**Kick-off: six-axis arc welding robot arm for hire**

A rental firm hires out welding cells to fabrication shops for weeks at a time. It needs a floor-mounted six-axis robot arm that carries a MIG torch and its wire feeder. The arms are craned on and off lorries, set up by different crews and knocked about. We expect to build 300 a year.

**Work**
- Payload 6 kg at the tool flange, torch included, with its centre of mass up to 50 mm ahead of the flange.
- Reach 1,840 mm from the base axis to the wrist centre.
- At least 130°/s on the three main axes and 190°/s on the wrist axes.
- At least 300° of turn at the base, and 400° of torch roll, for round seams in one pass.
- Repeatability ±0.1 mm.
- Welding at 350 A for 30% of the time, or 250 A for 60%.
- From elbow to torch, no line may hang where it can catch on a customer's fixtures.

**Fitting in**
- The firm's floor plates have four M16 anchors on a 300 mm square and two 12 mm pins at opposite corners of a 210 × 340 mm rectangle, on the same centre. The base, sockets included, must stay within 600 × 450 mm.
- The firm's controller cabinets supply 200 V servo power. They stand apart from the arm.

**Hire life**
- No more than 220 kg with feeder and torch.
- Slung from a shop crane. Any one main sling point must hold the whole weight in a straight pull.
- IP54, among spatter and grinding dust.
- After six months in store without power, the arm must still know its position.
- After a crash, a technician must be able to restore every axis's zero on site.

**Who makes it**
We are a machine builder working with a sand foundry. We can't grind gear teeth, and our boring head stops at 100 mm, so larger fits are milled.

The designer's answer:

**1. Reach sets the links, and the links set the shoulder torque**

The shoulder stands 170 mm out from the base axis. The lower arm is 700 mm long. The forearm runs 950 mm to the wrist centre, 200 mm above the elbow axis. Stretched out, that gives 170 + 700 + √(200² + 950²) = 1,841 mm.

I estimate 27 kg for the lower arm, 30 kg for the elbow with feeder, 12 kg for the forearm and 4 kg for the wrist, plus 6 kg of payload. Held level, the shoulder carries 9.81 × (27×0.35 + 30×0.75 + 12×1.3 + 10×1.75) ≈ 640 N m. I take 3 g as the load case for hard braking, which is 180 N at the flange.

A counterweight would relieve the shoulder. On a 0.4 m tail it would weigh 640 / 9.81 / 0.4 ≈ 163 kg, which on top of the arm's own 193 kg breaks the 220 kg limit. The shoulder drive therefore carries everything.

**2. The torch cable goes through the arm**

A cable slung outside the forearm needs a free loop for the forearm's roll, and that loop hangs where the fixtures are. I run the 14 mm cable down the middle: through a 50 mm passage at J4, the forearm tube, and a 20 mm liner in J6.

This decides the wrist.
- Motors behind J4 would need shafts through the cable's passage. I put both wrist motors in the forearm head instead. They weigh 1 kg together and cost the elbow about 1 × 9.81 × 0.7 = 7 N m.
- The head holds J5 from the right only, so the cable can cross J5 in the open.
- J6 is driven through J5's 19 mm bore, by mitre gears and a lay shaft beside the cable. J5 and J6 are therefore coupled: the controller turns the J6 motor by 0.8 of J5's angle to keep J6 still.

**3. Six drives, each against its load**

Speeds are at 3,000 rpm.

| Axis | Needs | Has, rated / peak | Speed |
|---|---|---|---|
| J1 | inertia of about 100 kg m² at full reach | 780 / 2,300 N m, so 7.8 rad/s² | 164°/s |
| J2 | 640 N m at rest | 784 / 1,960 N m | 149°/s |
| J3 | 9.81 × (12×0.6 + 10×1.05) ≈ 175 N m with the forearm level | 336 / 1,000 N m | 171°/s |
| J4 | 6 × 9.81 × 0.15 = 8.8 N m, plus the head's offset | 30 / 106 N m | 300°/s |
| J5 | 8.8 N m, plus about 1.8 for the wrist | 16 / 34 N m | 216°/s |
| J6 | 2.9 N m with the load 50 mm off axis | 14 / 27 N m | 250°/s |

J1 to J3 get cycloidal reducers, whose main bearings also carry the links. J4 to J6 get hollow strain wave units.

A motor straight on J1's 50:1 reducer would give 9.5 × 50 = 475 N m and block the bore. A 30:66 gear pair moves it aside, brings the ratio to 110, and frees the bore for seven cables.

**4. One bearing can't hold the forearm**

At 3 g the forearm puts about 405 N m on J4. The reducer's crossed roller bearing allows 130 N m. A 61820 ball bearing in the elbow's nose, 91 mm away, turns the moment into a couple: 405 / 0.091 ≈ 4.45 kN on each, where the ball bearing bears 18 kN. That takes the ball bearing as free of play, but it is a loose C3: how much moment the roller bearing takes before the play closes has to be worked out before release. The reducer places the spindle endwise, so the ball bearing's seat is 0.3 mm deep to spare.

**5. A lower arm beside the robot is twisted**

The arm's beam stands on the robot's right, some 180 mm from the middle plane. Slewing with the forearm level twists it. I make it a closed box, about 150 × 104 mm with walls of 8 to 10 mm. By thin-wall formulas it is over 100 times as stiff in torsion as the same section left open. Two bulkheads keep the ends square. The two hand holes are kept to 60 × 75 mm.

The forearm tube has 405 N m on at least 60 cm³ of section modulus, or 7 MPa. Casting thickness and stiffness set its wall.

**6. Cables that twist, and stops to protect them**

About 0.6 m of free cable takes J1's 165°, which is 275° a metre on cable good for 360°. Polyurethane buffers meet J1, J2 and J3 about 3° beyond their ranges. At full speed J1 brings ½ × 100 × 2.86² ≈ 410 J to a buffer 24 mm across and 16 mm long. Even spread over its whole length that is 26 kN, or 57 MPa, more than polyurethane can take: J1 needs a stop with a longer stroke that absorbs more, to be sized before release. The force and stroke of J2's and J3's stops are still to be calculated. The wrist axes have only the controller's limits.

The torch cable is merely guided from feeder to swivel, so its whole length takes J4's twist. The swivel lets J6 roll.

**7. Making 300 a year**

- Base and turret: sand-cast ductile iron. They sit low, where mass costs little torque.
- Links beyond the shoulder: sand-cast A356 aluminium, heat treated. Another 15 kg at the elbow would take 110 of J2's 144 N m in hand, so iron and welded steel lose. Castings get draft, cores and 3 mm of machining stock.
- Fits: pilots centre the links and one pin clocks each. At J1 to J3 the pin stands in a slot, so it never fights the pilot. Pilots over 100 mm are milled 0.02 mm large.
- J1 gears: toughened 42CrMo4, finish-hobbed after heat treatment. Their 0.08 mm of backlash is 0.08 / 66 / 50 × 1,840 = 0.045 mm at the wrist centre.
- J6 gears: case-hardened as hobbed. Their 0.12 mm becomes about 0.006 mm at the torch tip, since the tip is only 54 mm off axis.
- Sheet covers, brackets and plates: laser-cut steel, bent where needed. Gaskets are cut from sheet.
- Bought: motors with brakes and absolute encoders, reducers, belts, bearings, seals, connectors, feeder and torch.

**8. Assembly**

1. Bolt the J1 reducer into the base, with its gear and buffers.
2. Lower the turret on, bolt it from below, then fit guard tube, sump cover and J1 motor.
3. Fit the J2 drive and the lower arm.
4. Build the elbow with its J3 drive on a bench and bolt it to the arm.
5. Fit J4's reducer, nose bearing, spindle and belt.
6. Add the forearm tube, centring ring and head.
7. Build the wrist aside, shim its mitre gears, and bolt it to J5. Fit the wrist motors and belts.
8. Draw the loom in through the base's rear window. Close the covers, then fit feeder and torch.

**9. Service on hire**

- The encoder battery hangs from its own lid on the base.
- The nine leads for J3 to J6 and the feeder end in keyed plugs behind the elbow cover.
- The wrist's leads are slackened from outside the forearm and drawn back to free J4's belt.
- Each axis has two 5 mm notches that take one key at zero.

**10. Check against the brief**

The model below doesn't yet have what the row on catching lines calls for. That holds up its release until the firm agrees to keep fixtures clear or the guard and take-up are in. The stops that J1 and J4 still need hold it up too.

| Target | Verdict |
|---|---|
| 6 kg, 50 mm ahead | Met at rest. At 3 g J5 needs about 32 of its 34 N m, and J2 at full reach about 1,920 of its 1,960: to be tested |
| Reach 1,840 mm | Met, 1,841 mm |
| 130 and 190°/s | Met; slowest are J2 at 149 and J5 at 216°/s |
| 300° base, 400° roll | Met, 330° and 720° |
| ±0.1 mm | To be tested |
| 350 A at 30%, 250 A at 60% | Torch rated 350 A, socket 400 A, at a duty their makers must state. The 35 mm² lead sees 194 A rms; heating to be tested |
| No catching lines | Met along the forearm tube. Missed at its ends: the torch cable bows in the open at J5, and the supply lines loop at the elbow. I ask the firm whether fixtures can be kept clear of both; if not, J5 needs a guard round the bow and the elbow a sprung take-up for the loops, whose room and weight have to be worked out. At 3 g J2 has 40 N m left and 1 kg at J5 takes 3 × 9.81 × 1.67 ≈ 49, so with them on the arm must brake more gently |
| Floor plate | Anchors met: 18 mm holes on a 300 mm square. The 12.02 mm pin holes are in place, but allow round pins only 0.02 mm of error over 400 mm. I ask the firm for the pins' tolerance; if it is wider, one hole must become a slot |
| 600 × 450 mm | Met, 522 × 380 mm |
| 200 V cabinet | Met on voltage: all six motors are 200 V. The firm has yet to confirm that its drivers give J1 and J2 33 A peak and read the encoders |
| 220 kg | Met by estimate, 193 kg; to be weighed |
| Sling points | Met: eye bolts rated 230 kg. The bar under the rear eye sees 1,900 N × 57 mm, or 74 MPa, where mild steel yields at 235. The bar ends just behind that eye: a lug there for half the weight would see twice its load if a crew hung the whole arm from it, and the three eye bolts lift the arm without one |
| IP54 | To be tested |
| Six months' store | Met: a typical 2.4 Ah AA cell at 0.2 mA lasts 16 months |
| Zero on site | Each axis has its notches, but the key's fit isn't set: 0.01 mm of play at J1's, 175 mm out, is 0.1 mm at full reach. That fit must be settled before release |

Trade-offs I accept: the welding lead, gas hose and cable conduit loop outside at the shoulder and, if the firm agrees, at the elbow. Two more points stay open: J4's own bearing depends on the nose bearing sharing the load, and the wrist has no hard stops. With its zero lost J4 can wind up the wrist's leads, so it needs one.

design.py (build123d, millimetres) builds the pieces and their assembly, and ends with product, the parts list, where each made piece names the folder of its shop programs. Its other words: bodies: what moves as one, the first standing still; joins: how the copies of a body hold; joints: a tree, each at 0 in the pose drawn; couples: gears, screws, belts and cables; cables: drawn only; order: each copy with the way it comes from, and how far; show: about six seconds of the product at work; stands: false if it is held, hung or bolted down; mounted: what a wall, door or bench holds; yearly: how many are made in a year; spec: the ratings, loads, sizes and flows of such a product; drives: what moves each axis; tools: tool points with their payload. Part 1 of 5:

FILE: design.py
"""Six-axis hollow-wrist arc welding robot: 6 kg, 1,840 mm to the wrist centre, with wire feeder and MIG torch."""

import functools
import math
from collections import defaultdict, namedtuple
from contextlib import contextmanager

from build123d import *


# ---------------------------------------------------------------- Sizes
DRAFT, STOCK, LEAD_IN, DRILL_POINT = 1.1, 3, 0.5, 0.182  # foundry draft, machining stock, chamfer of a seat, height of a drill's point over its diameter
EDGE_BREAK = 0.4  # cut edges that a hand meets are drawn square; small pieces are tumbled, and the mill breaks those of large ones by this much
PITCH = {3: 0.5, 4: 0.7, 5: 0.8, 6: 1, 8: 1.25, 10: 1.5, 12: 1.75, 32: 1.5}
CLEAR = {3: 3.4, 4: 4.5, 5: 5.5, 6: 6.6, 8: 9, 10: 11}
PRESS, SLIP, K5 = -0.02, 0.02, 0.006  # on a hole for a dowel; on a hole that a piece slides into; on a shaft for a small bearing
MILLED = 0.02  # a pilot too large for the boring head is milled to the middle of H7
FINE, TAPER_PLUG, COUNTERSINK = 1, 8, 2.24  # pitch and length of a DIN 906 plug; an ISO 10642 head over its thread
GASKET, GASKET_SHEET, LINER, LINER_SQUEEZE, LINER_T = 1.2, 1.5, 3, 1, 8  # a gasket as squeezed and as cut; a saddle's rubber round its cables, what the saddle takes off it, and its sheet
BUNG_D, BUNG_T, BUNG_SEAT, GUARD_BORE, GUARD_FLANGE_D, GUARD_FLANGE, GUARD_PCD = 56, 8, 6, 50, 70, 10, 63  # foam bungs, and the guard tubes of J1 and J4 that hold them
MARK, MARK_DEEP, HUB_DOWEL, DOWEL_TRAVEL = 5, 3, 10, 1  # a key of this width drops into both notches of an axis at its zero; the dowels of J1 to J3, and their room each way in their slots
STOP_BOSS_D, STOP_SLEEVE_D, STOP_LONG, OVERRUN = 32, 46, 24, 3  # the buffers of J2 and J3; those of J1 to J3 are met so many degrees beyond the range
STOP_STRETCH = 2  # a sleeve's bore is so much under its boss, to grip however the boss is cast
HEAD = {3: 5.5, 4: 7, 5: 8.5, 6: 10, 8: 13, 10: 16}  # ISO 4762

# Axes. In every link x points forward, y to the robot's left and z up.
SHOULDER_OUT, SHOULDER_UP, ARM, ELBOW_OFFSET, FOREARM, FLANGE_OUT = 170, 488, 700, 200, 950, 100
TURN, LEAN, RISE, BEND = -45, 10, 25, 78
J2, J3, J5 = (SHOULDER_OUT, SHOULDER_UP), (0, -ELBOW_OFFSET), (FOREARM, 0)  # on turret, elbow and forearm
J1_RANGE, J2_BACK, J2_FORWARD, J3_RANGE = 165, 70, 100, 80

# Base
FOOT_HALF, FOOT_WIDE, FOOT_TOP, ANCHOR_PITCH = 180, 190, 30, 300
FOOT_BLEND = 6  # round the foot of the base's drum, and of the turret's pedestal
DRUM_D, DRUM_TOP, BASE_WALL, BASE_PARTING = 352, 148, 8, 14
BOX_REAR, BOX_HALF, BOX_BOTTOM, BOX_TOP, LID_LEVEL, BOTTOM_LEVEL = -289, 96, 7, 146, 176, 11
DECK_LEVEL, DECK = 112, 16  # seat of the J1 reducer
SUMP_LEVEL, SUMP_D, SUMP_T, SUMP_PCD, SUMP_DRAIN = 78, 252, 6, 236, (0, 85)  # a collar under the deck and its cover hold the grease below J1's reducer; x and z of the outlet
POST_HALF, BUFFER_AT, BUFFER_D, BUFFER_LONG = 14, (-213, 163.5), 24, 16  # the J1 stop: a cast post with a buffer on each flank, at this x and z
BOARD_AT, BOARD_SIZE, BOARD_PITCH, BOARD_T, STANDOFF = (-259, 0), (38, 104), (30, 96), 1.6, 8
BACKUP_PLUG, CELL_AT, CELL_PEGS = (0, 44), (-6, -26), [(-6, 2.75), (6, 49.25)]  # on the battery board; the pegs of an AA holder
CONNECTORS = {"Power connector": ((-18, 46), 103), "Heavy connector": ((-22, 110), 83)}  # X1 and X2, heavy rectangular connectors of sizes 16B and 10B: place, and pitch of the screws
CONNECTOR_ACROSS = 32
WELD_SOCKET_AT, EARTH_AT, EARTH_LEVEL = (56, 48), (40, 116), -190  # the earth screw's pad faces the rear window
HARNESS_LEVEL, HARNESS_PITCH, HARNESS_POST = 66, 121, 110  # the harness clamp stands on two posts of the connector plate, and leaves with it by the rear window
HARNESS_LANES = [(-42, 16), (-23, 16), (-9, 6), (3, 12), (18, 12), (30, 6), (43, 13)]  # y and diameter of each cable

# Turret
TURRET_BOTTOM, DISC_D, DISC_LOW, DISC_TOP, TURRET_PARTING, TURRET_WALL = 150, 397, 167, 192, 190, 7
J1_MOTOR_ANGLE, J1_MOTOR_LEVEL, J1_GEAR_LEVEL, J1_MODULE, J1_TEETH = 155, 205, 168, 2, (30, 66)
SHOULDER_D, SHOULDER_FACE, SHOULDER_SEAM, J2_SEAT = 246, -97, -68, -66
J2_STOP, J2_STOP_FACE = (31, -147), -100  # the bosses under the shoulder, to either side of J2
SIDE_FACE, SIDE_TOP, RIB_Y, GLAND_LEVEL, GAS_LEVEL = -200, 306, (-98, -84), 276, 300
PEDESTAL = [(188, 76, 178, -70, 82), (385, 70, 272, -92, 45), (428, 66, 284, -95, 4), (478, 60, 290, -96, -4)]  # z, x from, to, y from, to
SIDE_BOX = [(-199, 190, 4), (122, 190, 4), (120.5, 260, 14), (8, SIDE_TOP + STOCK, 40), (-92, SIDE_TOP + STOCK, 40), (-197, 283, 10)]
RIB = [(-152, 186, 3), (110, 186, 3), (110, 470, 5), (62, 440, 5), (-55, 335, 30), (-149, 335, 12)]
PLAIN_BOSS, PLAIN_BOSS_END, BAR_PAD, BAR_PAD_UNDER, GLAND_BOSS = (-102, 220), 138, ((-92, -26), (-156, -128)), 286, 12  # y and z of the boss on the side box; the pad under the lifting bar's screws and the depth of the gland's boss
CONDUIT_OUT, WELD_OUT, GAS_OUT, EYE_AT = (62, -150), (-52, -182), (14, -130), (-135, -142)
SLING_EYES = [((-20, 177), 200), ((124, -55), 612)]  # with the eye on the lifting bar they stand round the centre of mass: spot and level
J1_GUARD_D, J1_SEAL, J1_DRAIN = 55, (68, 8), (-8, 161)  # the seal's outside and width; y and z of the gear room's drain
BUNDLE_BORE, BUNDLE_PITCH, BUNDLE_FEET, BUNDLE_SPACER = 54, 72, [(-48, 14), (48, 14)], 18  # the cables' clamp over J1's guard tube stands on two spacers beside the motor
FOAM_GASKET, FOAM_SHEET, LIMITER_D = 2, 3, 8  # the side cover's gasket as squeezed and as cut, and the washers that limit its squeeze

# Lower arm; z runs from J2 to J3
ARM_OUTER, ARM_INNER, ARM_WALL, ARM_BOX = -232, -128, 10, (135, 532)
ARM_BULKHEADS, BULKHEAD_TOP = (142, 525), -183  # keep both ends of the box section square under torque; the conduit passes over them
ARM_SIDE = [(0, 0, 102), (380, 170, -300), (0, ARM, 70), (-380, 170, -300)]
ARM_BOW = [(-120, -100, 3), (-120, -146, 3), (-8, -153, 120), (130, ARM_OUTER, 110), (566, ARM_OUTER, 110), (700, -138, 110), (800, -133, 3), (800, -100, 3)]  # z, y
J2_HUB_FACE, J2_HUB_FLOOR, J3_HUB_FACE, J3_HUB_FLOOR, J3_HUB_D = -98, -140, -85, -108, 160
ARM_CLAMPS, ARM_LINES, LIFT_BOSS = (165, 503), (-19, 16), (-155, 505)
ARM_LUGS = [((220, 268), (-190, -166), (80, 102)), ((578, 612), (-150, -122), (85, 85))]  # z, y, height at both ends
CONDUIT_CLAMPS, CONDUIT_AT, CONDUIT_PITCH = (152, 515), (14, -204), 40  # z; x and y of the conduit in the box

# Elbow; x runs along J4 from the foot of J3
J3_HOUSING_D, J3_FACE, J3_SEAT, FEEDER_PAD = 190, -84, -58, -100
ELBOW_REAR, ELBOW_D, NOSE_D, NOSE_END, ELBOW_WALL, WING_FACE = 22, 168, 146, 220, 7, -150
J3_STOP = (86, 68)  # the bosses before and behind J3
J4_SEAT, J4_MOTOR_FACE, J4_MOTOR_ANGLE, J4_BELT_PLANE, J4_SPIGOT_D, J4_SPIGOT = 70, 53, -37, 37, 66, 2.5
J4_TRACK, J4_SEAL = (100, 110, 30), (130, 12)  # the hardened ring that the seal runs on: bore, outside, width; the seal's outside and width
# Ball bearings: bore, outside, width. The 61820 in the nose and J4's crossed roller bearing, 91 apart, carry the forearm as a couple:
# 4.4 kN on each at the 405 N m of 3 g, where the 61820 bears 18 kN and the reducer alone would allow 130 N m
BEARINGS, NOSE_BEARING, NOSE_BORE, FLOAT = {"685": (5, 11, 5), "686": (6, 13, 5), "6001": (12, 28, 8), "61820": (100, 125, 13)}, "61820", 118, 0.3
CONDUIT_IN, CONDUIT_D, WELD_D, GAS_D, TORCH_CABLE_D = (151, -99), 28, 13, 10, 14

# Forearm
SQUARE, SQUARE_BOLTS, SQUARE_T, SPINDLE_FACE, SPIGOT_D, SPIGOT = 136, 112, 14, 236, 112, 4
TRACK_AT = SPINDLE_FACE - SQUARE_T - J4_TRACK[2]
NOSE_BEARING_AT, J4_SEAL_AT = TRACK_AT - BEARINGS[NOSE_BEARING][2], NOSE_END - J4_SEAL[1] - 1
TUBE_D, TUBE_WALL, TUBE_SEAM, TUBE_END, DOME_END, DOME_MOUTH, DOME_LAND = 128, 6, 392, 600, 668, 60, 6
BEAM_FACE, BEAM_INNER, J5_BOSS_D, J5_SEAT = -110, -68, 104, -81
BEAM = [(*J5, 46), (752, 66, 40), (634, 94, 12), (634, 32, 12), (745, -52, -60)]
COVER_OUTER, COVER_STEP, COVER_CREASE, COVER_WALL = -140, -146, 762, 4.5
COVER_SCREWS = [(629, 99), (629, 27), (772, 96), (770, 9), (867, 67.5), (865, -18), (991, 0)]
WRIST_MOTOR_Z, J5_LEDGE, J6_LEDGE, J5_BELT_PLANE, J6_BELT_PLANE = 66, -92, -106, -111, -125
LEAD_CLAMP_AT, LEAD_PAD, LEAD_CLAMP_PITCH, LEAD_LANES = 560, 50, 42, [(7 * k - 10.5, 5) for k in range(4)]  # the wrist's leads are clamped to a pad under the tube's crown

# Wrist; x runs along J6 from the wrist centre
WRIST_FACE, WRIST_DISC_D, RING_D, RING_REAR, RING_FRONT, FLANGE_D, TOOL_PCD = -66, 96, 104, 29, 86, 88, 68
J6_SEAT, J6_GEAR_AT, J6_MODULE, J6_TEETH, MITRE_TEETH, MITRE_BACK, CAP_AT = 72, 37, 1, (23, 69), 20, 18, -48
J6_GUARD_D, J6_GUARD_BORE, J6_GUARD_FACE, J6_SEAL, SHIM = 28, 25, 26, (35, 4), 0.5  # the seal's outside and width; the shim behind each mitre gear
HOLDER_D, HOLDER_RING, SENSOR_D, NECK_D, NECK_BEND_AT, NECK_ANGLE, NECK_RADIUS, NECK_LEG = 52, (152, 196), 40, 15, 330, 22, 80, 128

# Bought drives. Servo: frame, pilot, bolt circle, bolt, flange thickness, square length, round steps (d, to), plugs (z, d, out to), shaft, its length
Servo = namedtuple("Servo", "frame pilot pcd bolt flange length steps plugs shaft reach grams name")
SERVO_120 = Servo(120, 110, 145, 8, 12, 180, ((86, 217), (64, 246)), ((150, 32, 102), (200, 24, 70)), 19, 35, 9000, "AC servo motor 120 frame, 200 V 2 kW, 9.5 N m, 3000 rpm at most, 24 V brake, shaft seal, 23-bit absolute encoder with temperature sensor")
SERVO_110 = Servo(110, 95, 130, 8, 12, 180, ((84, 187),), ((105, 36, 112), (163, 26, 102)), 19, 35, 6000, "AC servo motor 110 frame, 200 V 1.2 kW, 4 N m, 3000 rpm, 24 V brake, shaft seal, 23-bit absolute encoder with temperature sensor")
SERVO_60 = Servo(60, 50, 70, 5, 7, 115, ((56, 140),), ((40, 14, 42), (104, 12, 40)), 14, 30, 1500, "AC servo motor 60 frame, 200 V 400 W, 1.27 N m, 3000 rpm, 24 V brake, shaft seal, 23-bit absolute encoder with temperature sensor")
SERVO_40 = Servo(40, 30, 46, 4, 5, 84, ((38, 100),), ((68, 8, 25), (92, 8, 24)), 8, 25, 500, "AC servo motor 40 frame, 200 V 100 W, 0.318 N m, 3000 rpm, 24 V brake, shaft seal, 23-bit absolute encoder with temperature sensor")
# Reducers: flange, its thickness, bolt circle, bolts and their size, pilot, rear face, output, its face, middle bore
Reducer = namedtuple("Reducer", "d flange pcd count bolt pilot back out_d out bore ratio grams name")
RV_J1 = Reducer(250, 22, 233, 12, 10, 215, -28, 190, 41, 60, 50, 15000, "cycloidal reducer, hollow, 250 across, 50 to 1, 980 N m, with main bearings and seals")
RV_J2 = Reducer(222, 20, 206, 12, 8, 190, -36, 160, 38, 32, 121, 13000, "cycloidal reducer, 222 across, 121 to 1, 784 N m, with main bearings and seals")
RV_J3 = Reducer(159, 16, 146, 12, 6, 130, -30, 108, 32, 32, 105, 5500, "cycloidal reducer, 159 across, 105 to 1, 412 N m, with main bearings and seals")
WAVE_J4 = Reducer(144, 12, 132, 8, 5, 120, -6, 100, 48, 55, 30, 3000, "strain wave reducer, large-bore hollow unit 32, 30 to 1, 30 N m, bore 55, crossed roller bearing for 130 N m")
WAVE_J5 = Reducer(80, 7, 72, 8, 3, 62, -17, 54, 17, 19, 50, 650, "strain wave reducer, flat hollow unit 17, 50 to 1, 16 N m, bore 19")
WAVE_J6 = Reducer(90, 7, 81, 8, 3, 72, -22, 64, 16, 30, 30, 850, "strain wave reducer, large-bore hollow unit 20, 30 to 1, 15 N m, bore 30")
# Ends of the strain wave units: output bolt circle and thread
Ends = namedtuple("Ends", "out_pcd out_bolt end end_d end_pcd end_bolt")
ENDS = {WAVE_J4: Ends(76, 5, -14, 76, 66, 4), WAVE_J5: Ends(44, 3, -23, 32, 25.5, 3), WAVE_J6: Ends(52, 4, -27, 44, 37, 3)}
# Toothed belts: pitch, width, teeth of belt, motor pulley and driven pulley.
Belt = namedtuple("Belt", "pitch width teeth small large")
BELT_J4, BELT_J5, BELT_J6 = Belt(5, 15, 93, 28, 56), Belt(3, 9, 185, 24, 40), Belt(3, 9, 217, 30, 24)


# ---------------------------------------------------------------- Outlines and plain bodies
# A spot is (y, z) on a face square to X, (x, z) on one square to Y, and (x, y) on one square to Z.
def point(axis, level, spot):
    a, b = spot
    return Vector({"X": (level, a, b), "Y": (a, level, b), "Z": (a, b, level)}[axis])


def outward(way):
    return point(way[1], 1 if way[0] == "+" else -1, (0, 0))


def on(way, level, spot=(0, 0)):
    """The place at a spot of the face that looks along way, with z out of that face."""
    return Plane(point(way[1], level, spot), (0, 1, 0) if way[1] == "X" else (1, 0, 0), outward(way)).location


def polar(radius, angle, about=(0, 0)):
    return about[0] + radius * math.cos(math.radians(angle)), about[1] + radius * math.sin(math.radians(angle))


def ring(pcd, count, start=0, about=(0, 0)):
    return [polar(pcd / 2, start + 360 * k / count, about) for k in range(count)]


def clusters(pcd, start, spread, about=(0, 0)):
    """Three groups of bolts, one on each post of a reducer's carrier."""
    return [polar(pcd / 2, start + 120 * k + turn, about) for k in range(3) for turn in spread]


def grid(across, along):
    return [(a, b) for a in across for b in along]


def oblong(a0, a1, b0, b1, r):
    """An outline is a list of discs (a, b, radius), anticlockwise, joined by their tangents; a hollow corner has a negative radius."""
    return [(a1 - r, b0 + r, r), (a1 - r, b1 - r, r), (a0 + r, b1 - r, r), (a0 + r, b0 + r, r)]


def rounded(corners):
    """The outline of an anticlockwise polygon (a, b, corner radius)."""
    discs = []
    for before, (a, b, r), after in zip(corners[-1:] + corners[:-1], corners, corners[1:] + corners[:1]):
        back, ahead = (Vector(before[0] - a, before[1] - b).normalized(), Vector(after[0] - a, after[1] - b).normalized())
        centre = Vector(a, b) + (back + ahead) * (r / abs(ahead.cross(back).Z))
        discs.append((centre.X, centre.Y, math.copysign(r, ahead.cross(back).Z)))
    return discs


def outline(discs, axis="Z", level=0, inset=0):
    discs = [(a, b, r - inset) for a, b, r in discs]
    if len(discs) == 1:
        return Wire.make_circle(discs[0][2], Plane(on("+" + axis, level, discs[0][:2])))
    normals = [math.degrees(math.atan2(q[1] - p[1], q[0] - p[0]) - math.acos((p[2] - q[2]) / math.dist(p[:2], q[:2]))) for p, q in zip(discs, discs[1:] + discs[:1])]
    edges = []
    for k, (disc, ahead) in enumerate(zip(discs, discs[1:] + discs[:1])):
        sweep = (normals[k] - normals[k - 1]) % 360 - 360 * (disc[2] < 0)
        arc = [point(axis, level, polar(disc[2], normals[k - 1] + sweep * t, disc)) for t in (0, 0.5, 1)]
        edges += [Edge.make_three_point_arc(*arc), Edge.make_line(arc[2], point(axis, level, polar(ahead[2], normals[k], ahead)))]
    return Wire(edges)


def prism(axis, discs, start, end, inset=0):
    return Solid.extrude(Face(outline(discs, axis, start, inset)), point(axis, end - start, (0, 0)))


def softened(solid, axis, edge):
    """Rounds the rims at the low and the high end."""
    for end, radius in zip((0, -1), edge):
        if radius:
            solid = solid.fillet(radius, solid.faces().filter_by(GeomType.PLANE).sort_by(getattr(Axis, axis))[end].edges())
    return solid


def drafted(axis, discs, low, parting, high, edge=(0, 0), inset=0, draft=DRAFT):
    """A cast body that has the outline at the parting and draws away from it to both ends."""
    levels = sorted({low, high} | ({parting} if low < parting < high else set()))
    wires = [outline(discs, axis, level, inset + abs(level - parting) * math.tan(math.radians(draft))) for level in levels]
    return softened(Solid.make_loft(wires, ruled=True), axis, edge)


def blended(body, level, radius):
    """A body with a blend round its foot, where it rises from a face at this level."""
    with BuildPart() as standing:
        add([body, rod("Z", 600, level - 3, level)])
        fillet(standing.faces().filter_by(Axis.Z).filter_by_position(Axis.Z, level - 0.1, level + 0.1)[0].inner_wires()[0].edges(), radius)
    return standing.part


def spun(axis, profile, spot=(0, 0)):
    """A round body from its half section (radius, level)."""
    corners = [point(axis, level, (spot[0] + r, spot[1])) for r, level in profile]
    return Solid.revolve(Face(Wire.make_polygon(corners)), 360, Axis(point(axis, 0, spot), point(axis, 1, (0, 0))))


def rod(axis, d, start, end, spot=(0, 0)):
    return Solid.make_cylinder(d / 2, abs(end - start), Plane(on("+" + axis, min(start, end), spot)))


def tube(inner, outer, start, end):
    return spun("Z", [(inner / 2, start), (outer / 2, start), (outer / 2, end), (inner / 2, end)])


def brick(x, y, z):
    return Solid.make_box(x[1] - x[0], y[1] - y[0], z[1] - z[0], Plane((x[0], y[0], z[0])))


# ---------------------------------------------------------------- Machined features
# Each is cut from the face at level that looks along way. Screws, dowels and threads take their places from them.
Cut = namedtuple("Cut", "kind way level shape size depth cored fine spare", defaults=(0, 0, 0))


def faced(way, level, discs, stock=2 * STOCK):
    """An open face, finished at level."""
    return Cut("face", way, level + (stock if way[0] == "+" else -stock), discs, 0, stock)


def pocket(way, level, discs, depth, rim=0):
    """rim: the width that has metal, where the middle is open."""
    return Cut("pocket", way, level, discs, 0, depth, rim)


def bored(way, level, d, depth, spots=((0, 0),), cored=0):
    return Cut("bore", way, level, spots, d, depth, cored)


def seat(way, level, d, depth, spots=((0, 0),), cored=0):
    """A bore with a lead-in: bored to H7 up to 100."""
    return Cut("seat", way, level, spots, d + MILLED * (d > 100), depth, cored)


def sunk(way, level, spots, d, depth):
    """A flat-bottomed counterbore or spot face."""
    return Cut("counterbore", way, level, spots, d, depth)


def back_faced(way, level, spots, d, width):
    """A spot face on the far side of a flange, by a side cutter that reaches round its edge."""
    return Cut("back face", way, level, spots, d, width)


def trimmed(way, level, discs, blank, depth):
    """What lies outside this outline is milled off a round flange."""
    return Cut("outline", way, level, discs, blank, depth)


def drilled(way, level, spots, d, depth):
    return Cut("drill", way, level, spots, d, depth)


def reamed(way, level, spots, d, depth, spare=1):
    """spare: how much deeper the drill goes."""
    return Cut("ream", way, level, spots, d, depth, spare=spare)


def tapped(way, level, spots, m, depth):
    return Cut("tap", way, level, spots, m, depth)


def port(way, level, spots, m, depth=TAPER_PLUG + 3):
    """For a DIN 906 taper plug, which sits flush."""
    return Cut("tap", way, level, spots, m, depth, fine=FINE)


def countersunk(way, level, spots, m, depth):
    return Cut("countersink", way, level, spots, m, depth)


def zero_mark(way, level, start, end, angle=0, about=(0, 0), depth=MARK_DEEP):
    """A notch along a radius of an axis."""
    return pocket(way, level, turned_by(oblong(start, end, -MARK / 2, MARK / 2, MARK / 2 - 0.1), angle, about), depth)


def pitch_of(cut):
    return cut.fine or PITCH[cut.size]


def pilot_hole(cut):
    """Diameter and full depth of the drill that goes first."""
    if cut.kind == "tap":
        return round((cut.size - pitch_of(cut)) / 0.05) * 0.05, cut.depth + 2 * pitch_of(cut)
    return (round(cut.size) - 0.2, cut.depth + cut.spare) if cut.kind == "ream" else (CLEAR[cut.size] if cut.kind == "countersink" else cut.size, cut.depth)


def cutters(cut):
    if cut.kind in ("face", "pocket", "outline"):
        ends = cut.level, cut.level - (cut.depth if cut.way[0] == "+" else -cut.depth)
        inside = prism(cut.way[1], cut.shape, *ends)
        return [rod(cut.way[1], cut.size + 1, *ends) - inside if cut.kind == "outline" else inside]
    r, (core, deep) = cut.size / 2, pilot_hole(cut)
    wall = [(r + LEAD_IN, 0), (r, -LEAD_IN), (r, -cut.depth)] if cut.kind == "seat" else [(r, 0), (r, -cut.depth)]
    if cut.kind in ("tap", "ream"):
        wall += [(core / 2, -level) for level in sorted({cut.depth, deep})]
    if cut.kind == "countersink":
        wall = [(COUNTERSINK * r, 0), (core / 2, core / 2 - COUNTERSINK * r), (core / 2, -deep)]
    tip = DRILL_POINT * core if cut.kind in ("tap", "ream", "drill") and core <= 25 else 0
    tool = spun("Z", [(0, 0), *wall, (0, -deep - tip)])
    return [tool.moved(on(cut.way, cut.level, spot)) for spot in cut.shape]


def machine(cuts):
    """Takes the features out of the part that is being built."""
    for kinds in (("face", "pocket", "outline"), ("bore", "counterbore", "back face"), ("seat",), ("drill", "ream", "tap", "countersink")):
        if tools := [tool for cut in cuts.values() if cut.kind in kinds for tool in cutters(cut)]:
            add(tools, mode=Mode.SUBTRACT)


def threads(cuts):
    ends = [(cut, point(cut.way[1], cut.level, spot)) for cut in cuts.values() if cut.kind == "tap" for spot in cut.shape]
    return [{"male": False, "d": cut.size, "pitch": pitch_of(cut), "from": list(mouth), "to": list(mouth - outward(cut.way) * cut.depth)} for cut, mouth in ends]


def belt_span(belt):
    """The distance between the pulleys that this belt takes."""
    r1, r2, span = belt.small * belt.pitch / math.tau, belt.large * belt.pitch / math.tau, belt.teeth * belt.pitch / 2
    for _ in range(20):
        slant = math.asin((r1 - r2) / span)
        span = (belt.teeth * belt.pitch - r1 * (math.pi + 2 * slant) - r2 * (math.pi - 2 * slant)) / (2 * math.cos(slant))
    return span


def case_bolts(unit, about=(0, 0)):
    return ring(unit.pcd, unit.count, 180 / unit.count, about)


def motor_bolts(servo, about=(0, 0), turn=0):
    return ring(servo.pcd, 4 if servo.frame > 40 else 2, 45 + turn, about)


def shifted(spots, by):
    return [(a + by[0], b + by[1], *rest) for a, b, *rest in spots]


def grown(discs, by):
    return [(a, b, r + by) for a, b, r in discs]


def turned_by(spots, angle, about):
    return [(*polar(math.hypot(a, b), math.degrees(math.atan2(b, a)) + angle, about), *rest) for a, b, *rest in spots]


J1_MOTOR = polar(J1_MODULE * sum(J1_TEETH) / 2, J1_MOTOR_ANGLE)
J4_MOTOR = polar(belt_span(BELT_J4), J4_MOTOR_ANGLE)
J5_MOTOR, J6_MOTOR = [(FOREARM - math.sqrt(belt_span(belt) ** 2 - WRIST_MOTOR_Z ** 2), WRIST_MOTOR_Z) for belt in (BELT_J5, BELT_J6)]
LAY_SHAFT = (-J6_MODULE * sum(J6_TEETH) / 2, 0)
OUTPUT_BOLTS = {
    RV_J1: clusters(166, 95, (-16, 0, 16)),
    RV_J2: clusters(98, 93, (-12, 12)) + clusters(136, 93, (-9, 9)),
    RV_J3: clusters(82, 90, (-24, 0, 24)),
    WAVE_J4: ring(ENDS[WAVE_J4].out_pcd, 8),
    WAVE_J5: [polar(ENDS[WAVE_J5].out_pcd / 2, side + turn) for side in (90, 270) for turn in (-25, 0, 25)],
    WAVE_J6: ring(ENDS[WAVE_J6].out_pcd, 6),
}
# The pilot centres each link on its reducer, and one hardened pin clocks it and is free along the radius. A cycloidal reducer has a dowel pressed into its carrier, and the link a slot;
# at a strain wave unit, whose output no anvil can back, a diamond pin is pressed into the link. Spot, diameter and length, half of it in each
Dowels = namedtuple("Dowels", "spot d length")
OUTPUT_DOWELS = {
    RV_J1: Dowels(polar(83, 35), HUB_DOWEL, 24),
    RV_J2: Dowels(polar(64, 33), HUB_DOWEL, 24),
    RV_J3: Dowels(polar(41, 30), HUB_DOWEL, 24),
    WAVE_J4: Dowels(polar(ENDS[WAVE_J4].out_pcd / 2 + 2, 22.5), 4, 10),
    WAVE_J5: Dowels(polar(ENDS[WAVE_J5].out_pcd / 2 + 1, -40), 3, 8),
    WAVE_J6: Dowels(polar(ENDS[WAVE_J6].out_pcd / 2, 30), 4, 10),
}


def dowel_hole(way, level, unit, spare=1):
    (a, b), d, length = OUTPUT_DOWELS[unit]
    spot = a, -b if way == "-Y" else b  # a reducer that faces left lies upside down
    return reamed(way, level, [spot], d + PRESS, length / 2 + 0.5, spare)


def dowel_slot(way, level, unit, about=(0, 0)):
    """Milled along the radius, in the pilot's set-up."""
    (a, b), d, length = OUTPUT_DOWELS[unit]
    ends = [(math.hypot(a, b) + side * DOWEL_TRAVEL, 0, (d + SLIP + MILLED) / 2) for side in (-1, 1)]
    return pocket(way, level, turned_by(ends, math.degrees(math.atan2(b, a)), about), length / 2 + 0.5)


GUARD_SCREWS = ring(GUARD_PCD, 3, 90)
J1_OUTPUT, J2_OUTPUT, J3_OUTPUT = DECK_LEVEL + RV_J1.out, J2_SEAT - RV_J2.out, J3_SEAT - RV_J3.out
J4_OUTPUT, J5_OUTPUT, J6_OUTPUT = J4_SEAT - WAVE_J4.flange + WAVE_J4.out, J5_SEAT + WAVE_J5.out, J6_SEAT + WAVE_J6.out

# ---------------------------------------------------------------- Base
BOTTOM_OPENING = [(0, 0, 146), (-166, 104, -30), (-262, 62, 12), (-262, -62, 12), (-166, -104, -30)]
BATTERY_WELL = shifted(oblong(-21, 21, -55, 55, 3), BOARD_AT)
REAR_WINDOW = oblong(-70, 70, 25, 131, 8)
SUMP_SCREWS, J1_MOUTH_SCREWS = ring(SUMP_PCD, 12, 7.5), ring(84, 3)
ANCHORS = grid((-ANCHOR_PITCH / 2, ANCHOR_PITCH / 2), (-ANCHOR_PITCH / 2, ANCHOR_PITCH / 2))
FOOT = oblong(-FOOT_HALF, FOOT_HALF, -FOOT_WIDE, FOOT_WIDE, 26)
FEET = [oblong(x0, x0 + 100, y0, y0 + 84, 22) for x0 in (-178, 78) for y0 in (-188, 104)]
BASE_CUTS = {
    "feet": faced("-Z", 0, oblong(-FOOT_HALF, FOOT_HALF, -FOOT_WIDE, FOOT_WIDE, 24), STOCK + 0.5),
    "bottom plate's seat": pocket("-Z", 0, grown(BOTTOM_OPENING, 18), BOTTOM_LEVEL, 21),
    "lid's face": faced("+Z", LID_LEVEL, oblong(-294, -198, -74, 74, 5), STOCK + 0.5),
    "connector plate's face": faced("-X", BOX_REAR, oblong(-BOX_HALF - 3, BOX_HALF + 3, 2, LID_LEVEL + 6, 5), STOCK + 0.5),
    "sump's face": bored("-Z", SUMP_LEVEL - 4, SUMP_D + 6, 4, cored=RV_J1.pilot - 6),
    "sump cover's screws": tapped("-Z", SUMP_LEVEL, SUMP_SCREWS, 5, 11.5),
    "J1 grease outlet": port("+Y", DRUM_D / 2, [SUMP_DRAIN], 10),  # new grease goes in over the gears, and drives the old down through the reducer
    "J1 grease way": drilled("+Y", DRUM_D / 2, [SUMP_DRAIN], 8, 72),
    "drum's rim": bored("+Z", DRUM_TOP + 4, DRUM_D + 4, 4, cored=DRUM_D - 24),
    "reducer's seat": bored("+Z", DECK_LEVEL + 4, RV_J1.d + 8, 4, cored=RV_J1.pilot - 6),
    "reducer's pilot": seat("+Z", DECK_LEVEL, RV_J1.pilot, DECK_LEVEL - SUMP_LEVEL + 1, cored=RV_J1.pilot - 6),
    "reducer's screws": tapped("+Z", DECK_LEVEL, case_bolts(RV_J1), 10, 21),
    "anchor spot faces": sunk("+Z", FOOT_TOP + 1, ANCHORS, 34, 3),
    "anchor holes": drilled("-Z", 0, ANCHORS, 18, FOOT_TOP + 1),  # M16 anchors
    "clamping holes": drilled("+Z", FOOT_TOP, grid((-62, 62), (-179, 179)), 8, FOOT_TOP - 6),  # hold the casting on the mill
    "post's left flank": pocket("+Z", LID_LEVEL, oblong(-231, -194, POST_HALF, POST_HALF + 12, 5), BUFFER_D + 2),
    "post's right flank": pocket("+Z", LID_LEVEL, oblong(-231, -194, -POST_HALF - 12, -POST_HALF, 5), BUFFER_D + 2),
    "buffers' studs": tapped("+Y", POST_HALF, [BUFFER_AT], 8, 2 * POST_HALF + 3),
    "locating holes": reamed("-Z", 0, [(side * 105, side * 170) for side in (-1, 1)], 12 + SLIP, FOOT_TOP + 1),  # for two pins in the floor plate
    "drain": drilled("+Y", DRUM_D / 2, [(0, DECK_LEVEL + STOCK + 3.5)], 6, 14),  # of the cup round the reducer
    "J1 zero mark": zero_mark("+Z", DRUM_TOP, DRUM_D / 2 - 7, DRUM_D / 2 + 5, 90),
    "earth spot": sunk("-X", EARTH_LEVEL - 4, [EARTH_AT], 24, 4),
    "earth screw": tapped("-X", EARTH_LEVEL, [EARTH_AT], 6, 9.5),
    "lid's screws": tapped("+Z", LID_LEVEL, shifted(grid((-18, 18), (-63, 63)), BOARD_AT), 5, 10),
    "bottom plate's screws": tapped("-Z", BOTTOM_LEVEL, [polar(155, 32 * k) for k in range(-4, 5)] + grid((-245, -165), (-82, 82)) + grid((-282,), (-48, 48)), 5, 16),
    "connector plate's screws": tapped("-X", BOX_REAR, grid((-78, -26, 26, 78), (17, 139)) + grid((-78, 78), (78,)), 5, 11),
}


@functools.cache
def base_skin():
    with BuildPart() as skin:
        add(drafted("Z", FOOT, 7, BASE_PARTING, FOOT_TOP, edge=(0, 2)))
        add([drafted("Z", foot, -STOCK, BASE_PARTING, 10) for foot in FEET])
        drum = drafted("Z", [(0, 0, DRUM_D / 2 + 1)], 20, BASE_PARTING, DRUM_TOP + STOCK)
        add(blended(drum, FOOT_TOP, FOOT_BLEND) & drafted("Z", FOOT, 19, BASE_PARTING, LID_LEVEL, inset=2.5))
        add(drafted("Z", oblong(BOX_REAR - 20, -120, -BOX_HALF, BOX_HALF, 16), BOX_BOTTOM, BASE_PARTING, BOX_TOP, edge=(0, 10)))
        add(drafted("Z", oblong(BOX_REAR - 20, -228, -72, 72, 8), 130, 130, LID_LEVEL + STOCK))  # battery compartment
        add(drafted("Z", oblong(-236, -180, -32, 32, 10), 130, 130, DRUM_TOP + 1))  # foot of the J1 stop's post
        add(drafted("Z", oblong(-236, -DISC_D / 2 - 2, -POST_HALF - STOCK, POST_HALF + STOCK, 3), 140, 140, LID_LEVEL + STOCK))
        for side in (1, -1):  # ribs from the foot to the drum
            add(Solid.make_loft([outline(oblong(-w, w, *sorted((side * 170, side * y)), 2), "Z", z) for z, y, w in ((26, 187, 5), (78, 177, 4))], ruled=True))
        add(Solid.make_loft([outline(oblong(168, x, -w, w, 2), "Z", z) for z, x, w in ((26, FOOT_HALF - 0.5, 5), (78, 176.5, 4))], ruled=True))  # front rib
        split(bisect_by=Plane.YZ.offset(BOX_REAR - STOCK))
    return skin.part


@functools.cache
def base_room():
    inner = DRUM_D / 2 + 1 - BASE_WALL
    with BuildPart() as room:
        add(prism("Z", BOTTOM_OPENING, -30, 30))
        add(drafted("Z", [(0, 0, inner)], 22, BASE_PARTING, DECK_LEVEL - DECK, edge=(4, 5)))
        add(drafted("Z", oblong(BOX_REAR + 14, -120, -BOX_HALF + BASE_WALL, BOX_HALF - BASE_WALL, 14), 23, BASE_PARTING, DECK_LEVEL - DECK - 1, edge=(4, 4)))
        add(drafted("Z", oblong(BOX_REAR + 14, -184, -BOX_HALF + BASE_WALL, BOX_HALF - BASE_WALL, 14), 60, BASE_PARTING, BOX_TOP - BASE_WALL, edge=(0, 5), inset=0.5))
        add(drafted("Z", [(0, 0, SUMP_D / 2 + 1)], SUMP_LEVEL - STOCK, DECK_LEVEL, DECK_LEVEL), mode=Mode.SUBTRACT)  # the sump's collar
        add(drafted("Z", oblong(-10, 10, 110, DRUM_D / 2, 3), SUMP_LEVEL - STOCK + 1, DECK_LEVEL, DECK_LEVEL), mode=Mode.SUBTRACT)  # rib of the grease outlet
        add(drafted("Z", oblong(EARTH_LEVEL - STOCK, -178, EARTH_AT[0] - 10, EARTH_AT[0] + 10, 3), EARTH_AT[1] - 10, BOX_TOP, BOX_TOP), mode=Mode.SUBTRACT)  # the earth screw's pad
        add(prism("Z", BATTERY_WELL, 120, LID_LEVEL + 25))
        add(prism("X", REAR_WINDOW, BOX_REAR - 25, BOX_REAR + 26))
        add(rod("Z", RV_J1.pilot - 2 * STOCK, 60, 120))
        add(drafted("Z", [(0, 0, inner - 3)], DECK_LEVEL + STOCK, DRUM_TOP, DRUM_TOP + 30, edge=(5, 0)))
    return room.part


@functools.cache
def base_casting():
    return base_skin().cut(base_room())


def make_base():
    with BuildPart() as base:
        add(base_casting())
        machine(BASE_CUTS)
    return base.part


# ---------------------------------------------------------------- Turret
PEDESTAL_WINDOW = oblong(-42, 36, 215, 335, 20)
SIDE_COVER_SCREWS = [(-190, 199), (-189, 276), (-30, 198), (-30, 299), (113, 199), (111, 254)]
J2_STOPS = [(SHOULDER_OUT + side * J2_STOP[0], SHOULDER_UP + J2_STOP[1]) for side in (-1, 1)]
TURRET_CUTS = {
    "J1 hub": bored("-Z", TURRET_BOTTOM - 4, 208, 4, cored=140),
    "J1 pilot": seat("-Z", TURRET_BOTTOM, RV_J1.out_d, J1_OUTPUT - TURRET_BOTTOM, cored=140),
    "J1 carrier's screws": tapped("-Z", J1_OUTPUT, OUTPUT_BOLTS[RV_J1], 10, 19),
    "J1 dowel's slot": dowel_slot("-Z", J1_OUTPUT, RV_J1),
    "J1 zero mark": zero_mark("-Z", TURRET_BOTTOM, DRUM_D / 2 - 7, DRUM_D / 2 + 5, 90),
    "J1 motor's pad": pocket("+Z", J1_MOTOR_LEVEL + 4, turned_by(oblong(-100, 66, -64, 64, 11), J1_MOTOR_ANGLE, J1_MOTOR), 4),
    "guard tube's pad": pocket("+Z", J1_MOTOR_LEVEL + 4, rounded([(*spot, 5.5) for spot in ring(GUARD_FLANGE_D + 6, 8, 22.5)]), 4),
    "guard tube's seat": seat("-Z", DISC_TOP, J1_GUARD_D, J1_MOTOR_LEVEL + 4 - DISC_TOP),
    "guard tube's screws": tapped("+Z", J1_MOTOR_LEVEL, GUARD_SCREWS, 3, 6),
    "bundle clamp's screws": tapped("+Z", J1_MOTOR_LEVEL, turned_by(BUNDLE_FEET, J1_MOTOR_ANGLE - 90, (0, 0)), 5, 8.5),
    "J1 motor's pilot": seat("+Z", J1_MOTOR_LEVEL, SERVO_120.pilot, 5, [J1_MOTOR]),
    "pinion's way": bored("+Z", J1_MOTOR_LEVEL - 5, 68, 12, [J1_MOTOR]),
    "J1 motor's screws": tapped("+Z", J1_MOTOR_LEVEL, motor_bolts(SERVO_120, J1_MOTOR, J1_MOTOR_ANGLE), 8, 15.5),
    "lifting bar's pad": pocket("+Z", SIDE_TOP + 4, oblong(-130, -18, -168, -116, 11), 4),
    "lifting bar's screws": tapped("+Z", SIDE_TOP, [(-78, EYE_AT[1]), (-40, EYE_AT[1])], 8, 15),
    "left eye's seat": sunk("+Z", SLING_EYES[0][1] + 4, [SLING_EYES[0][0]], 32, 4),
    "left eye": tapped("+Z", SLING_EYES[0][1], [SLING_EYES[0][0]], 10, 19.5),
    "front eye's seat": sunk("+Z", SLING_EYES[1][1] + 4, [SLING_EYES[1][0]], 32, 4),
    "front eye": tapped("+Z", SLING_EYES[1][1], [SLING_EYES[1][0]], 10, 19.5),
    "gland's seat": sunk("+Z", GLAND_LEVEL + 26, [CONDUIT_OUT], 42, 26),
    "gland": tapped("+Z", GLAND_LEVEL, [CONDUIT_OUT], 32, 15.5),
    "welding line's seat": sunk("+Z", SIDE_TOP + 4, [WELD_OUT], 26, 4),
    "welding line's way": drilled("+Z", SIDE_TOP, [WELD_OUT], 18, 18),
    "gas line's seat": sunk("+Z", SIDE_TOP + 4, [GAS_OUT], 26, SIDE_TOP + 4 - GAS_LEVEL),
    "gas line's way": drilled("+Z", GAS_LEVEL, [GAS_OUT], 18, 18),
    "clamping holes": drilled("-Z", DISC_LOW, [polar(187, a) for a in (33, 90, 150, 206)], 8.5, 26),  # hold the casting on the mill
    "side face": faced("-Y", SIDE_FACE, oblong(-202, 125, 186, 312, 5), STOCK + 0.5),
    "side cover's screws": tapped("-Y", SIDE_FACE, SIDE_COVER_SCREWS, 5, 10),
    "J2 rim": bored("-Y", SHOULDER_FACE - 4, SHOULDER_D + 6, 4, [J2], cored=RV_J2.d - 4),
    "J2 flange's room": bored("-Y", SHOULDER_FACE, RV_J2.d + 3, J2_SEAT - SHOULDER_FACE, [J2], cored=RV_J2.pilot - 6),
    "J2 pilot": seat("-Y", J2_SEAT, RV_J2.pilot, 22, [J2], cored=RV_J2.pilot - 6),
    "J2 reducer's screws": tapped("-Y", J2_SEAT, case_bolts(RV_J2, J2), 8, 17),
    "J2 zero mark": zero_mark("-Y", SHOULDER_FACE, SHOULDER_D / 2 - 8, SHOULDER_D / 2 + 5, 0, J2),
    "stop bosses' threads": tapped("-Y", J2_STOP_FACE - STOP_LONG - 2, J2_STOPS, 8, 14),
    "J2 motor's pad": pocket("+Y", 12, shifted(oblong(-68, 68, -66, 68, 11), J2), 12),
    "J2 motor's pilot": seat("+Y", 0, SERVO_120.pilot, 5, [J2], cored=36),
    "J2 seal's seat": seat("+Y", -5, 47, 8, [J2], cored=36),
    "J2 input's way": bored("+Y", -13, 42, 7, [J2], cored=36),
    "J2 motor's screws": tapped("+Y", 0, motor_bolts(SERVO_120, J2), 8, 19.5),
    "J2 grease holes": port("+Y", -3, [polar(92, 90, J2), polar(92, 180, J2)], 10, 18),
    "J1 grease hole": port("+Z", J1_MOTOR_LEVEL - 1, [polar(56, 20)], 10, 15),
    "gear room's drain": port("-X", 0.5 - DRUM_D / 2, [J1_DRAIN], 10),
    "drain's way": drilled("-X", 0.5 - DRUM_D / 2, [J1_DRAIN], 9, 107),
}


def pedestal(inset=0, rows=PEDESTAL):
    return Solid.make_loft([outline(oblong(x0, x1, y0, y1, 26), "Z", z, inset) for z, x0, x1, y0, y1 in rows], ruled=True)


def j1_lug():
    """Its flanks lie flat on the buffers when they meet."""
    short = math.radians(180 - J1_RANGE - OVERRUN)
    half = lambda x: x * math.tan(short) - (POST_HALF + BUFFER_LONG) / math.cos(short)
    return rounded([(x, side * half(x), 3) for side, ends in ((-1, (171, 225)), (1, (225, 171))) for x in ends])


@functools.cache
def turret_skin():
    r = SHOULDER_D / 2
    with BuildPart() as skin:
        add(drafted("Z", [(0, 0, DISC_D / 2)], DISC_LOW, TURRET_PARTING, DISC_TOP, edge=(3, 0)))
        add(drafted("Z", [(0, 0, DRUM_D / 2)], TURRET_BOTTOM, TURRET_PARTING, DISC_LOW + 5))
        add(drafted("Z", [(0, 0, 102)], TURRET_BOTTOM - STOCK, TURRET_PARTING, DISC_LOW))  # hub on the J1 carrier
        add(drafted("Z", j1_lug(), TURRET_BOTTOM + 3, TURRET_PARTING, DISC_TOP + 5))  # J1 stop lug
        add(drafted("Z", turned_by(oblong(-96, 62, -61, 61, 9), J1_MOTOR_ANGLE, J1_MOTOR), 186, 186, J1_MOTOR_LEVEL + STOCK))
        add(drafted("Z", [(0, 0, 80)], 186, 186, J1_MOTOR_LEVEL - 1, edge=(0, 4)))  # roof of the gear room
        add(drafted("Z", [(0, 0, GUARD_FLANGE_D / 2 - 0.5)], 186, 186, J1_MOTOR_LEVEL + STOCK))
        add([drafted("Z", [(*spot, 15)], level - 26, level - 26, level + STOCK) for spot, level in SLING_EYES])
        add(blended(pedestal(), DISC_TOP, FOOT_BLEND) - tube(DISC_D - 4, 700, DISC_LOW, DISC_TOP))
        add([spun("Y", [(0, SHOULDER_FACE - STOCK), (r, SHOULDER_FACE - STOCK), (r, SHOULDER_SEAM), (r - 1, SHOULDER_SEAM + 1), (0, SHOULDER_SEAM + 1)], J2),
             softened(rod("Y", SHOULDER_D - 2, SHOULDER_SEAM + 1, -3, J2), "Y", (0, 8))])
        add(prism("Y", shifted(oblong(-64, 64, -62, 64, 10), J2), -10, STOCK))  # J2 motor's pad
        add(prism("Y", rounded(RIB), -110, -70) & drafted("Z", oblong(-200, 200, RIB_Y[0] - 1, RIB_Y[1] + 2, 8), 180, 180, 480, draft=0.6))
        add(prism("Y", rounded(SIDE_BOX), SIDE_FACE - STOCK, RIB_Y[0] + 6))
        add(brick((40, 118), (-96, -60), (188, 256)))  # joins side box and pedestal
        add(softened(rod("X", 40, 110, PLAIN_BOSS_END, PLAIN_BOSS), "X", (0, 3)))  # plain boss
        for spot in J2_STOPS:
            add([softened(rod("Y", STOP_BOSS_D, J2_STOP_FACE - STOP_LONG - 2, -80, spot), "Y", (2, 0)), rod("Y", STOP_SLEEVE_D - 4, J2_STOP_FACE, -80, spot)])
    return skin.part

@functools.cache
def turret_room():
    with BuildPart() as skirt:
        add(drafted("Z", [(0, 0, DRUM_D / 2 - BASE_WALL)], 120, 120, DISC_TOP - 10, edge=(0, 5), draft=0.1))
        add(rod("Z", 204, 100, 200), mode=Mode.SUBTRACT)
        add(rod("Z", 88, TURRET_BOTTOM + 1, 200, J1_MOTOR), mode=Mode.SUBTRACT)
        add(brick((-DRUM_D / 2, -90), (J1_DRAIN[0] - 10, J1_DRAIN[0] + 10), (TURRET_BOTTOM + 1.5, 200)), mode=Mode.SUBTRACT)  # rib of the gear room's drain
    with BuildPart() as box:
        add(prism("Y", rounded([(a, b, max(r, 10)) for a, b, r in SIDE_BOX]), SIDE_FACE - 30, RIB_Y[0] + 2, TURRET_WALL))
        add([rod("Y", 15, SIDE_FACE - 3.5, SIDE_FACE + 22, spot) for spot in SIDE_COVER_SCREWS], mode=Mode.SUBTRACT)
        add(brick(*BAR_PAD, (BAR_PAD_UNDER, 320)), mode=Mode.SUBTRACT)  # under the lifting bar's screws
        add([rod("Z", 54, GLAND_LEVEL - GLAND_BOSS, 320, CONDUIT_OUT), rod("Z", 36, GAS_LEVEL - 10, 320, GAS_OUT)], mode=Mode.SUBTRACT)
        add(prism("Y", oblong(-48, 30, 212, 298, 16), -110, -70))  # cable window
    with BuildPart() as room:
        add([skirt.part, box.part])
        add(softened(rod("Z", 142, 120, DISC_TOP), "Z", (0, 4)))  # gear room
        add(rod("Z", 72, TURRET_BOTTOM + 7, DISC_TOP - 1, J1_MOTOR))
        add((pedestal(TURRET_WALL + 1, PEDESTAL[:3]) & brick((0, 300), (-100, 100), (DISC_TOP + 1, 410))) - rod("Y", SHOULDER_D - 4, -120, 100, J2))
        add(pedestal(2 * TURRET_WALL, PEDESTAL[:3]) & brick((0, 300), (-3, 100), (360, 412)))  # cores out the wedge under the J2 motor
        add(prism("Y", oblong(50, 108, 198, 247, 8), -105, -74))
        add(prism("X", PEDESTAL_WINDOW, 50, 100))
        add(spun("Y", [(0, -125), (109, -125), (109, J2_SEAT - STOCK), (92, J2_SEAT - STOCK), (92, -45), (112, -42), (112, -22), (106, -17), (18, -17), (18, 28), (0, 28)], J2))
    return room.part


@functools.cache
def turret_casting():
    return turret_skin().cut(turret_room())


def make_turret():
    with BuildPart() as turret:
        add(turret_casting())
        machine(TURRET_CUTS)
    return turret.part


# ---------------------------------------------------------------- Lower arm
ARM_COVER = oblong(-60, 60, ARM_BOX[0] + 5, ARM_BOX[1] - 5, 6)
ARM_FACE = ARM_OUTER - 0.5
ARM_CLAMP_PITCH, ARM_HOLDS = 76, [(-28, 300), (28, 300), (-18, 455), (18, 455)]
HAND_HOLES = [oblong(-30, 30, z, z + 75, 15) for z in (180, 412)]  # under the cover, beside each conduit clamp
CONDUIT_SCREWS = grid((CONDUIT_AT[0] - CONDUIT_PITCH / 2, CONDUIT_AT[0] + CONDUIT_PITCH / 2), CONDUIT_CLAMPS)
ARM_CUTS = {
    "J2 hub's face": bored("+Y", J2_HUB_FACE + 4, SHOULDER_D + 6, 4),
    "J2 pilot": seat("+Y", J2_HUB_FACE, RV_J2.out_d, J2_HUB_FACE - J2_OUTPUT),
    "J3 hub's face": bored("+Y", J3_HUB_FACE + 4, J3_HUB_D + 6, 4, [(0, ARM)]),
    "J3 pilot": seat("+Y", J3_HUB_FACE, RV_J3.out_d, J3_HUB_FACE - J3_OUTPUT, [(0, ARM)]),
    "J2 dowel's slot": dowel_slot("+Y", J2_OUTPUT, RV_J2),
    "J3 dowel's slot": dowel_slot("+Y", J3_OUTPUT, RV_J3, (0, ARM)),
    "J2 zero mark": zero_mark("+Y", J2_HUB_FACE, SHOULDER_D / 2 - 6, SHOULDER_D / 2 + 5),
    "J3 zero mark": zero_mark("+Y", J3_HUB_FACE, J3_HUB_D / 2 - 8, J3_HUB_D / 2 + 5, 180, (0, ARM)),
    "cover's face": faced("-Y", ARM_FACE, ARM_COVER, STOCK + 0.5),
    "J2 counterbores": sunk("-Y", J2_HUB_FLOOR - 3, OUTPUT_BOLTS[RV_J2], 18.5, 14),
    "J2 bolt holes": drilled("-Y", J2_HUB_FLOOR + 11, OUTPUT_BOLTS[RV_J2], CLEAR[10], 27),
    "J3 counterbores": sunk("-Y", J3_HUB_FLOOR - 1, shifted(OUTPUT_BOLTS[RV_J3], (0, ARM)), 15.5, 4),
    "J3 bolt holes": drilled("-Y", J3_HUB_FLOOR + 3, shifted(OUTPUT_BOLTS[RV_J3], (0, ARM)), CLEAR[8], 17),
    "J2 plug's seat": sunk("-Y", J2_HUB_FLOOR - 22, [(0, 0)], 26, 24),
    "J2 plug": tapped("-Y", J2_HUB_FLOOR + 2, [(0, 0)], 12, 38),
    "J3 plug's seat": sunk("-Y", J3_HUB_FLOOR - 1, [(0, ARM)], 26, 3),
    "J3 plug": tapped("-Y", J3_HUB_FLOOR + 2, [(0, ARM)], 12, 20),
    "cover's screws": tapped("-Y", ARM_FACE, grid((-52, 52), (150, 333, 517)), 5, 12.5),
    "clamps' screws": tapped("-Y", ARM_FACE, grid((-2 - ARM_CLAMP_PITCH / 2, -2 + ARM_CLAMP_PITCH / 2), ARM_CLAMPS), 5, 12.5),
    "conduit clamps' counterbores": sunk("-Y", ARM_FACE, CONDUIT_SCREWS, 10, 5.5),  # under the cover
    "conduit clamps' screw holes": drilled("-Y", ARM_FACE + 5.5, CONDUIT_SCREWS, CLEAR[5], 6),
    "clamping holes": drilled("+Y", ARM_INNER, ARM_HOLDS, 8, 10),  # hold the casting on the mill
    "clamping screws' way": drilled("-Y", ARM_FACE - STOCK, ARM_HOLDS[:2], 20, STOCK + ARM_WALL + 2),  # under the cover
    "lifting thread": tapped("+X", 82, [LIFT_BOSS], 12, 24),
}


def j2_lugs():
    """Two ramps on the hub, whose radial faces meet the buffers under the shoulder.."""
    reach = math.hypot(*J2_STOP)
    met = math.degrees(math.atan2(*J2_STOP) - math.asin(STOP_SLEEVE_D / 2 / reach)) - OVERRUN
    for side, travel in ((1, J2_FORWARD), (-1, J2_BACK)):
        corners = [(*polar(r, 90 - side * (met - travel - back)), 3) for r, back in ((108, 0), (reach + 11, 0), (reach + 9, 6), (114, 34))]
        yield rounded(corners[::side])


def j3_lug():
    """A block under the hub, whose flanks meet the elbow's buffers.."""
    x, z = turned_by([J3_STOP], -J3_RANGE - OVERRUN, (0, ARM))[0]
    return oblong(STOP_SLEEVE_D / 2 - x, x - STOP_SLEEVE_D / 2, z - 16, z + 26, 4)


@functools.cache
def arm_skin():
    with BuildPart() as beam:
        add(drafted("Y", ARM_SIDE, ARM_OUTER - 10, ARM_INNER, ARM_INNER))
        add(prism("X", rounded([(y, z, r) for z, y, r in ARM_BOW[::-1]]), -150, 150), mode=Mode.INTERSECT)
        fillet([e for e in beam.edges() if e.bounding_box().max.Y < ARM_INNER - 1], 4.5)
    with BuildPart() as skin:
        add(beam.part)
        add(drafted("Y", [(0, 0, SHOULDER_D / 2)], -134, ARM_INNER, J2_HUB_FACE + STOCK, edge=(4, 0)))
        add(drafted("Y", [(0, ARM, J3_HUB_D / 2 + 1)], ARM_INNER - 1, ARM_INNER, J3_HUB_FACE + STOCK))
        for hub, toe, top in (((0, 0, 95), 230, J2_HUB_FACE - 3), ((0, ARM, 66), ARM - 170, J3_HUB_FACE - 12)):  # ramps from the beam to both hubs
            add(Solid.make_loft([outline([hub, (0, toe, 56)], "Y", ARM_INNER - 2), outline([hub[:2] + (hub[2] - 4,), (0, (toe + 2 * hub[1]) / 3, 44)], "Y", top)], ruled=True))
        add(drafted("Y", ARM_COVER, ARM_FACE - STOCK, ARM_OUTER + 5, ARM_OUTER + 5, inset=1))
        add([drafted("Y", lug, -134, ARM_INNER, J2_HUB_FACE - 4) for lug in j2_lugs()])
        add(drafted("Y", j3_lug(), ARM_INNER - 1, ARM_INNER, J3_HUB_FACE - 3))
        for (low, high), y, heights in ARM_LUGS:
            add(drafted("Y", rounded([(56, low, 4), (heights[0], low, 4), (heights[1], high, 4), (56, high, 4)]), y[0], ARM_INNER, y[1], edge=(2, 0)))
        add(prism("X", [(*LIFT_BOSS, 18), (ARM_INNER - 3, LIFT_BOSS[1] - 16, 3), (ARM_INNER - 3, LIFT_BOSS[1] + 16, 3)], 60, 82))
    return skin.part


@functools.cache
def arm_room():
    with BuildPart() as room:
        add(drafted("Y", ARM_SIDE, ARM_OUTER - 30, ARM_INNER, ARM_INNER - 8, edge=(0, 5), inset=ARM_WALL))
        add(prism("X", oblong(ARM_OUTER - 40, ARM_OUTER + ARM_WALL, *ARM_BOX, 5), -100, 100), mode=Mode.SUBTRACT)  # outer wall of the box section
        add([drafted("Y", hole, ARM_OUTER - 30, ARM_OUTER + ARM_WALL + 2, ARM_OUTER + ARM_WALL + 2) for hole in HAND_HOLES])
        add([drafted("Y", oblong(-110, 110, z - ARM_WALL / 2 - 1, z + ARM_WALL / 2 + 1, 2), BULKHEAD_TOP, ARM_INNER, ARM_INNER) for z in ARM_BULKHEADS], mode=Mode.SUBTRACT)
        add(rod("Y", 162, J2_HUB_FLOOR, ARM_INNER), mode=Mode.SUBTRACT)
        inner, outer = OUTPUT_BOLTS[RV_J2][:6], OUTPUT_BOLTS[RV_J2][6:]
        for k in (0, 2, 4):  # a pad under each cluster of bolts
            add(drafted("Y", [(*spot, 12) for spot in (inner[k], outer[k], outer[k + 1], inner[k + 1])], J2_HUB_FLOOR - 2, J2_HUB_FLOOR + 1, J2_HUB_FLOOR + 1, draft=10), mode=Mode.SUBTRACT)
        add(prism("X", rounded([(-130, -96, 2), (-130, 40, 2), (-139, 40, 2), (-158, -20, 10), (-143, -96, 2)]), -5, 5), mode=Mode.SUBTRACT)  # rib in the hub
        add(rod("X", 30, 52, 70, LIFT_BOSS), mode=Mode.SUBTRACT)
        add(softened(rod("Y", 112, ARM_INNER - 20, J3_HUB_FLOOR, (0, ARM)), "Y", (0, 4)))
        add(spun("Y", [(90, -70), (90, -116), (94, -121), (109, -121), (113, -116), (113, -70)]))  # lightens the J2 hub
    return room.part


@functools.cache
def arm_casting():
    return arm_skin().cut(arm_room())


def make_lower_arm():
    with BuildPart() as arm:
        add(arm_casting())
        machine(ARM_CUTS)
    return arm.part


# ---------------------------------------------------------------- Elbow housing
J3_PLATE = [(*J3, J3_HOUSING_D / 2), (150, -92, 32), (120, -40, 10), (44, -40, 10), (20, FEEDER_PAD + STOCK + 12, -12), (-86, FEEDER_PAD + STOCK - 8, 8)]
WING = [(151, -93, 33), (158, 62, 14), (42, 62, 14), (42, -62, 14)]
BELT_CASE = [(0, 0, ELBOW_D / 2 + 3), (*J4_MOTOR, 53)]
WING_SCREWS = grid((38, 162), (-63, 65))
MOTOR_LEADS = (140, -100)  # the leads of J3 and J4 leave the wing on the left
WING_REAR, WING_LEADS = 27.9, [(-112, 10), (-124, -50)]  # the leads of wrist and feeder leave the wing's rear wall
J4_PLATE_SCREWS, J3_GREASE, J4_GREASE, WING_TOP = grid((-16, 16), (-40, 40)), (-22, J3[1]), (150, -42), 76
J4_BOSS_D, J4_BOSS_END = 14, 32  # behind the motor plate's screws, inside the belt case
J3_STOPS = [(J3[0] + side * J3_STOP[0], J3[1] + J3_STOP[1]) for side in (-1, 1)]
ELBOW_CUTS = {
    "J3 rim": bored("-Y", J3_FACE - 4, 172, 4, [J3], cored=RV_J3.d - 4),
    "J3 flange's room": bored("-Y", J3_FACE, RV_J3.d + 3, J3_SEAT - J3_FACE, [J3], cored=RV_J3.pilot - 6),
    "J3 pilot": seat("-Y", J3_SEAT, RV_J3.pilot, 34, [J3], cored=RV_J3.pilot - 6),
    "J3 reducer's screws": tapped("-Y", J3_SEAT, case_bolts(RV_J3, J3), 6, 16),
    "J3 zero mark": zero_mark("-Y", J3_FACE, J3_HUB_D / 2 - 3, J3_HOUSING_D / 2 + 5, 180, J3),
    "wing's face": faced("-Y", WING_FACE, oblong(24, 188, -128, 80, 5), STOCK + 0.5),
    "wing cover's screws": tapped("-Y", WING_FACE, WING_SCREWS, 5, 12),
    "J3 motor's pad": pocket("+Y", 4, shifted(oblong(-61, 61, -61, 59, 6), J3), 4),
    "J3 motor's pilot": seat("+Y", 0, SERVO_110.pilot, 5, [J3], cored=36),
    "J3 seal's seat": seat("+Y", -5, 47, 8, [J3], cored=36),
    "J3 input's way": bored("+Y", -13, 42, 7, [J3], cored=36),
    "J3 motor's screws": tapped("+Y", 0, motor_bolts(SERVO_110, J3), 8, 15),
    "motor leads' way": drilled("+Y", -2, [MOTOR_LEADS], 24, 14),
    "rear face": pocket("-X", ELBOW_REAR - 4, grown(BELT_CASE, 2), 4, 21),
    "J4 flange's room": bored("-X", J4_SEAT - 4, WAVE_J4.d + 3, 4, cored=WAVE_J4.pilot - 6),
    "J4 pilot": seat("-X", J4_SEAT, WAVE_J4.pilot, 20, cored=WAVE_J4.pilot - 6),
    "J4 reducer's screws": tapped("-X", J4_SEAT, case_bolts(WAVE_J4), 5, 14.5),
    "J4 pulley's way": bored("-X", 46, 51, 12, [J4_MOTOR]),
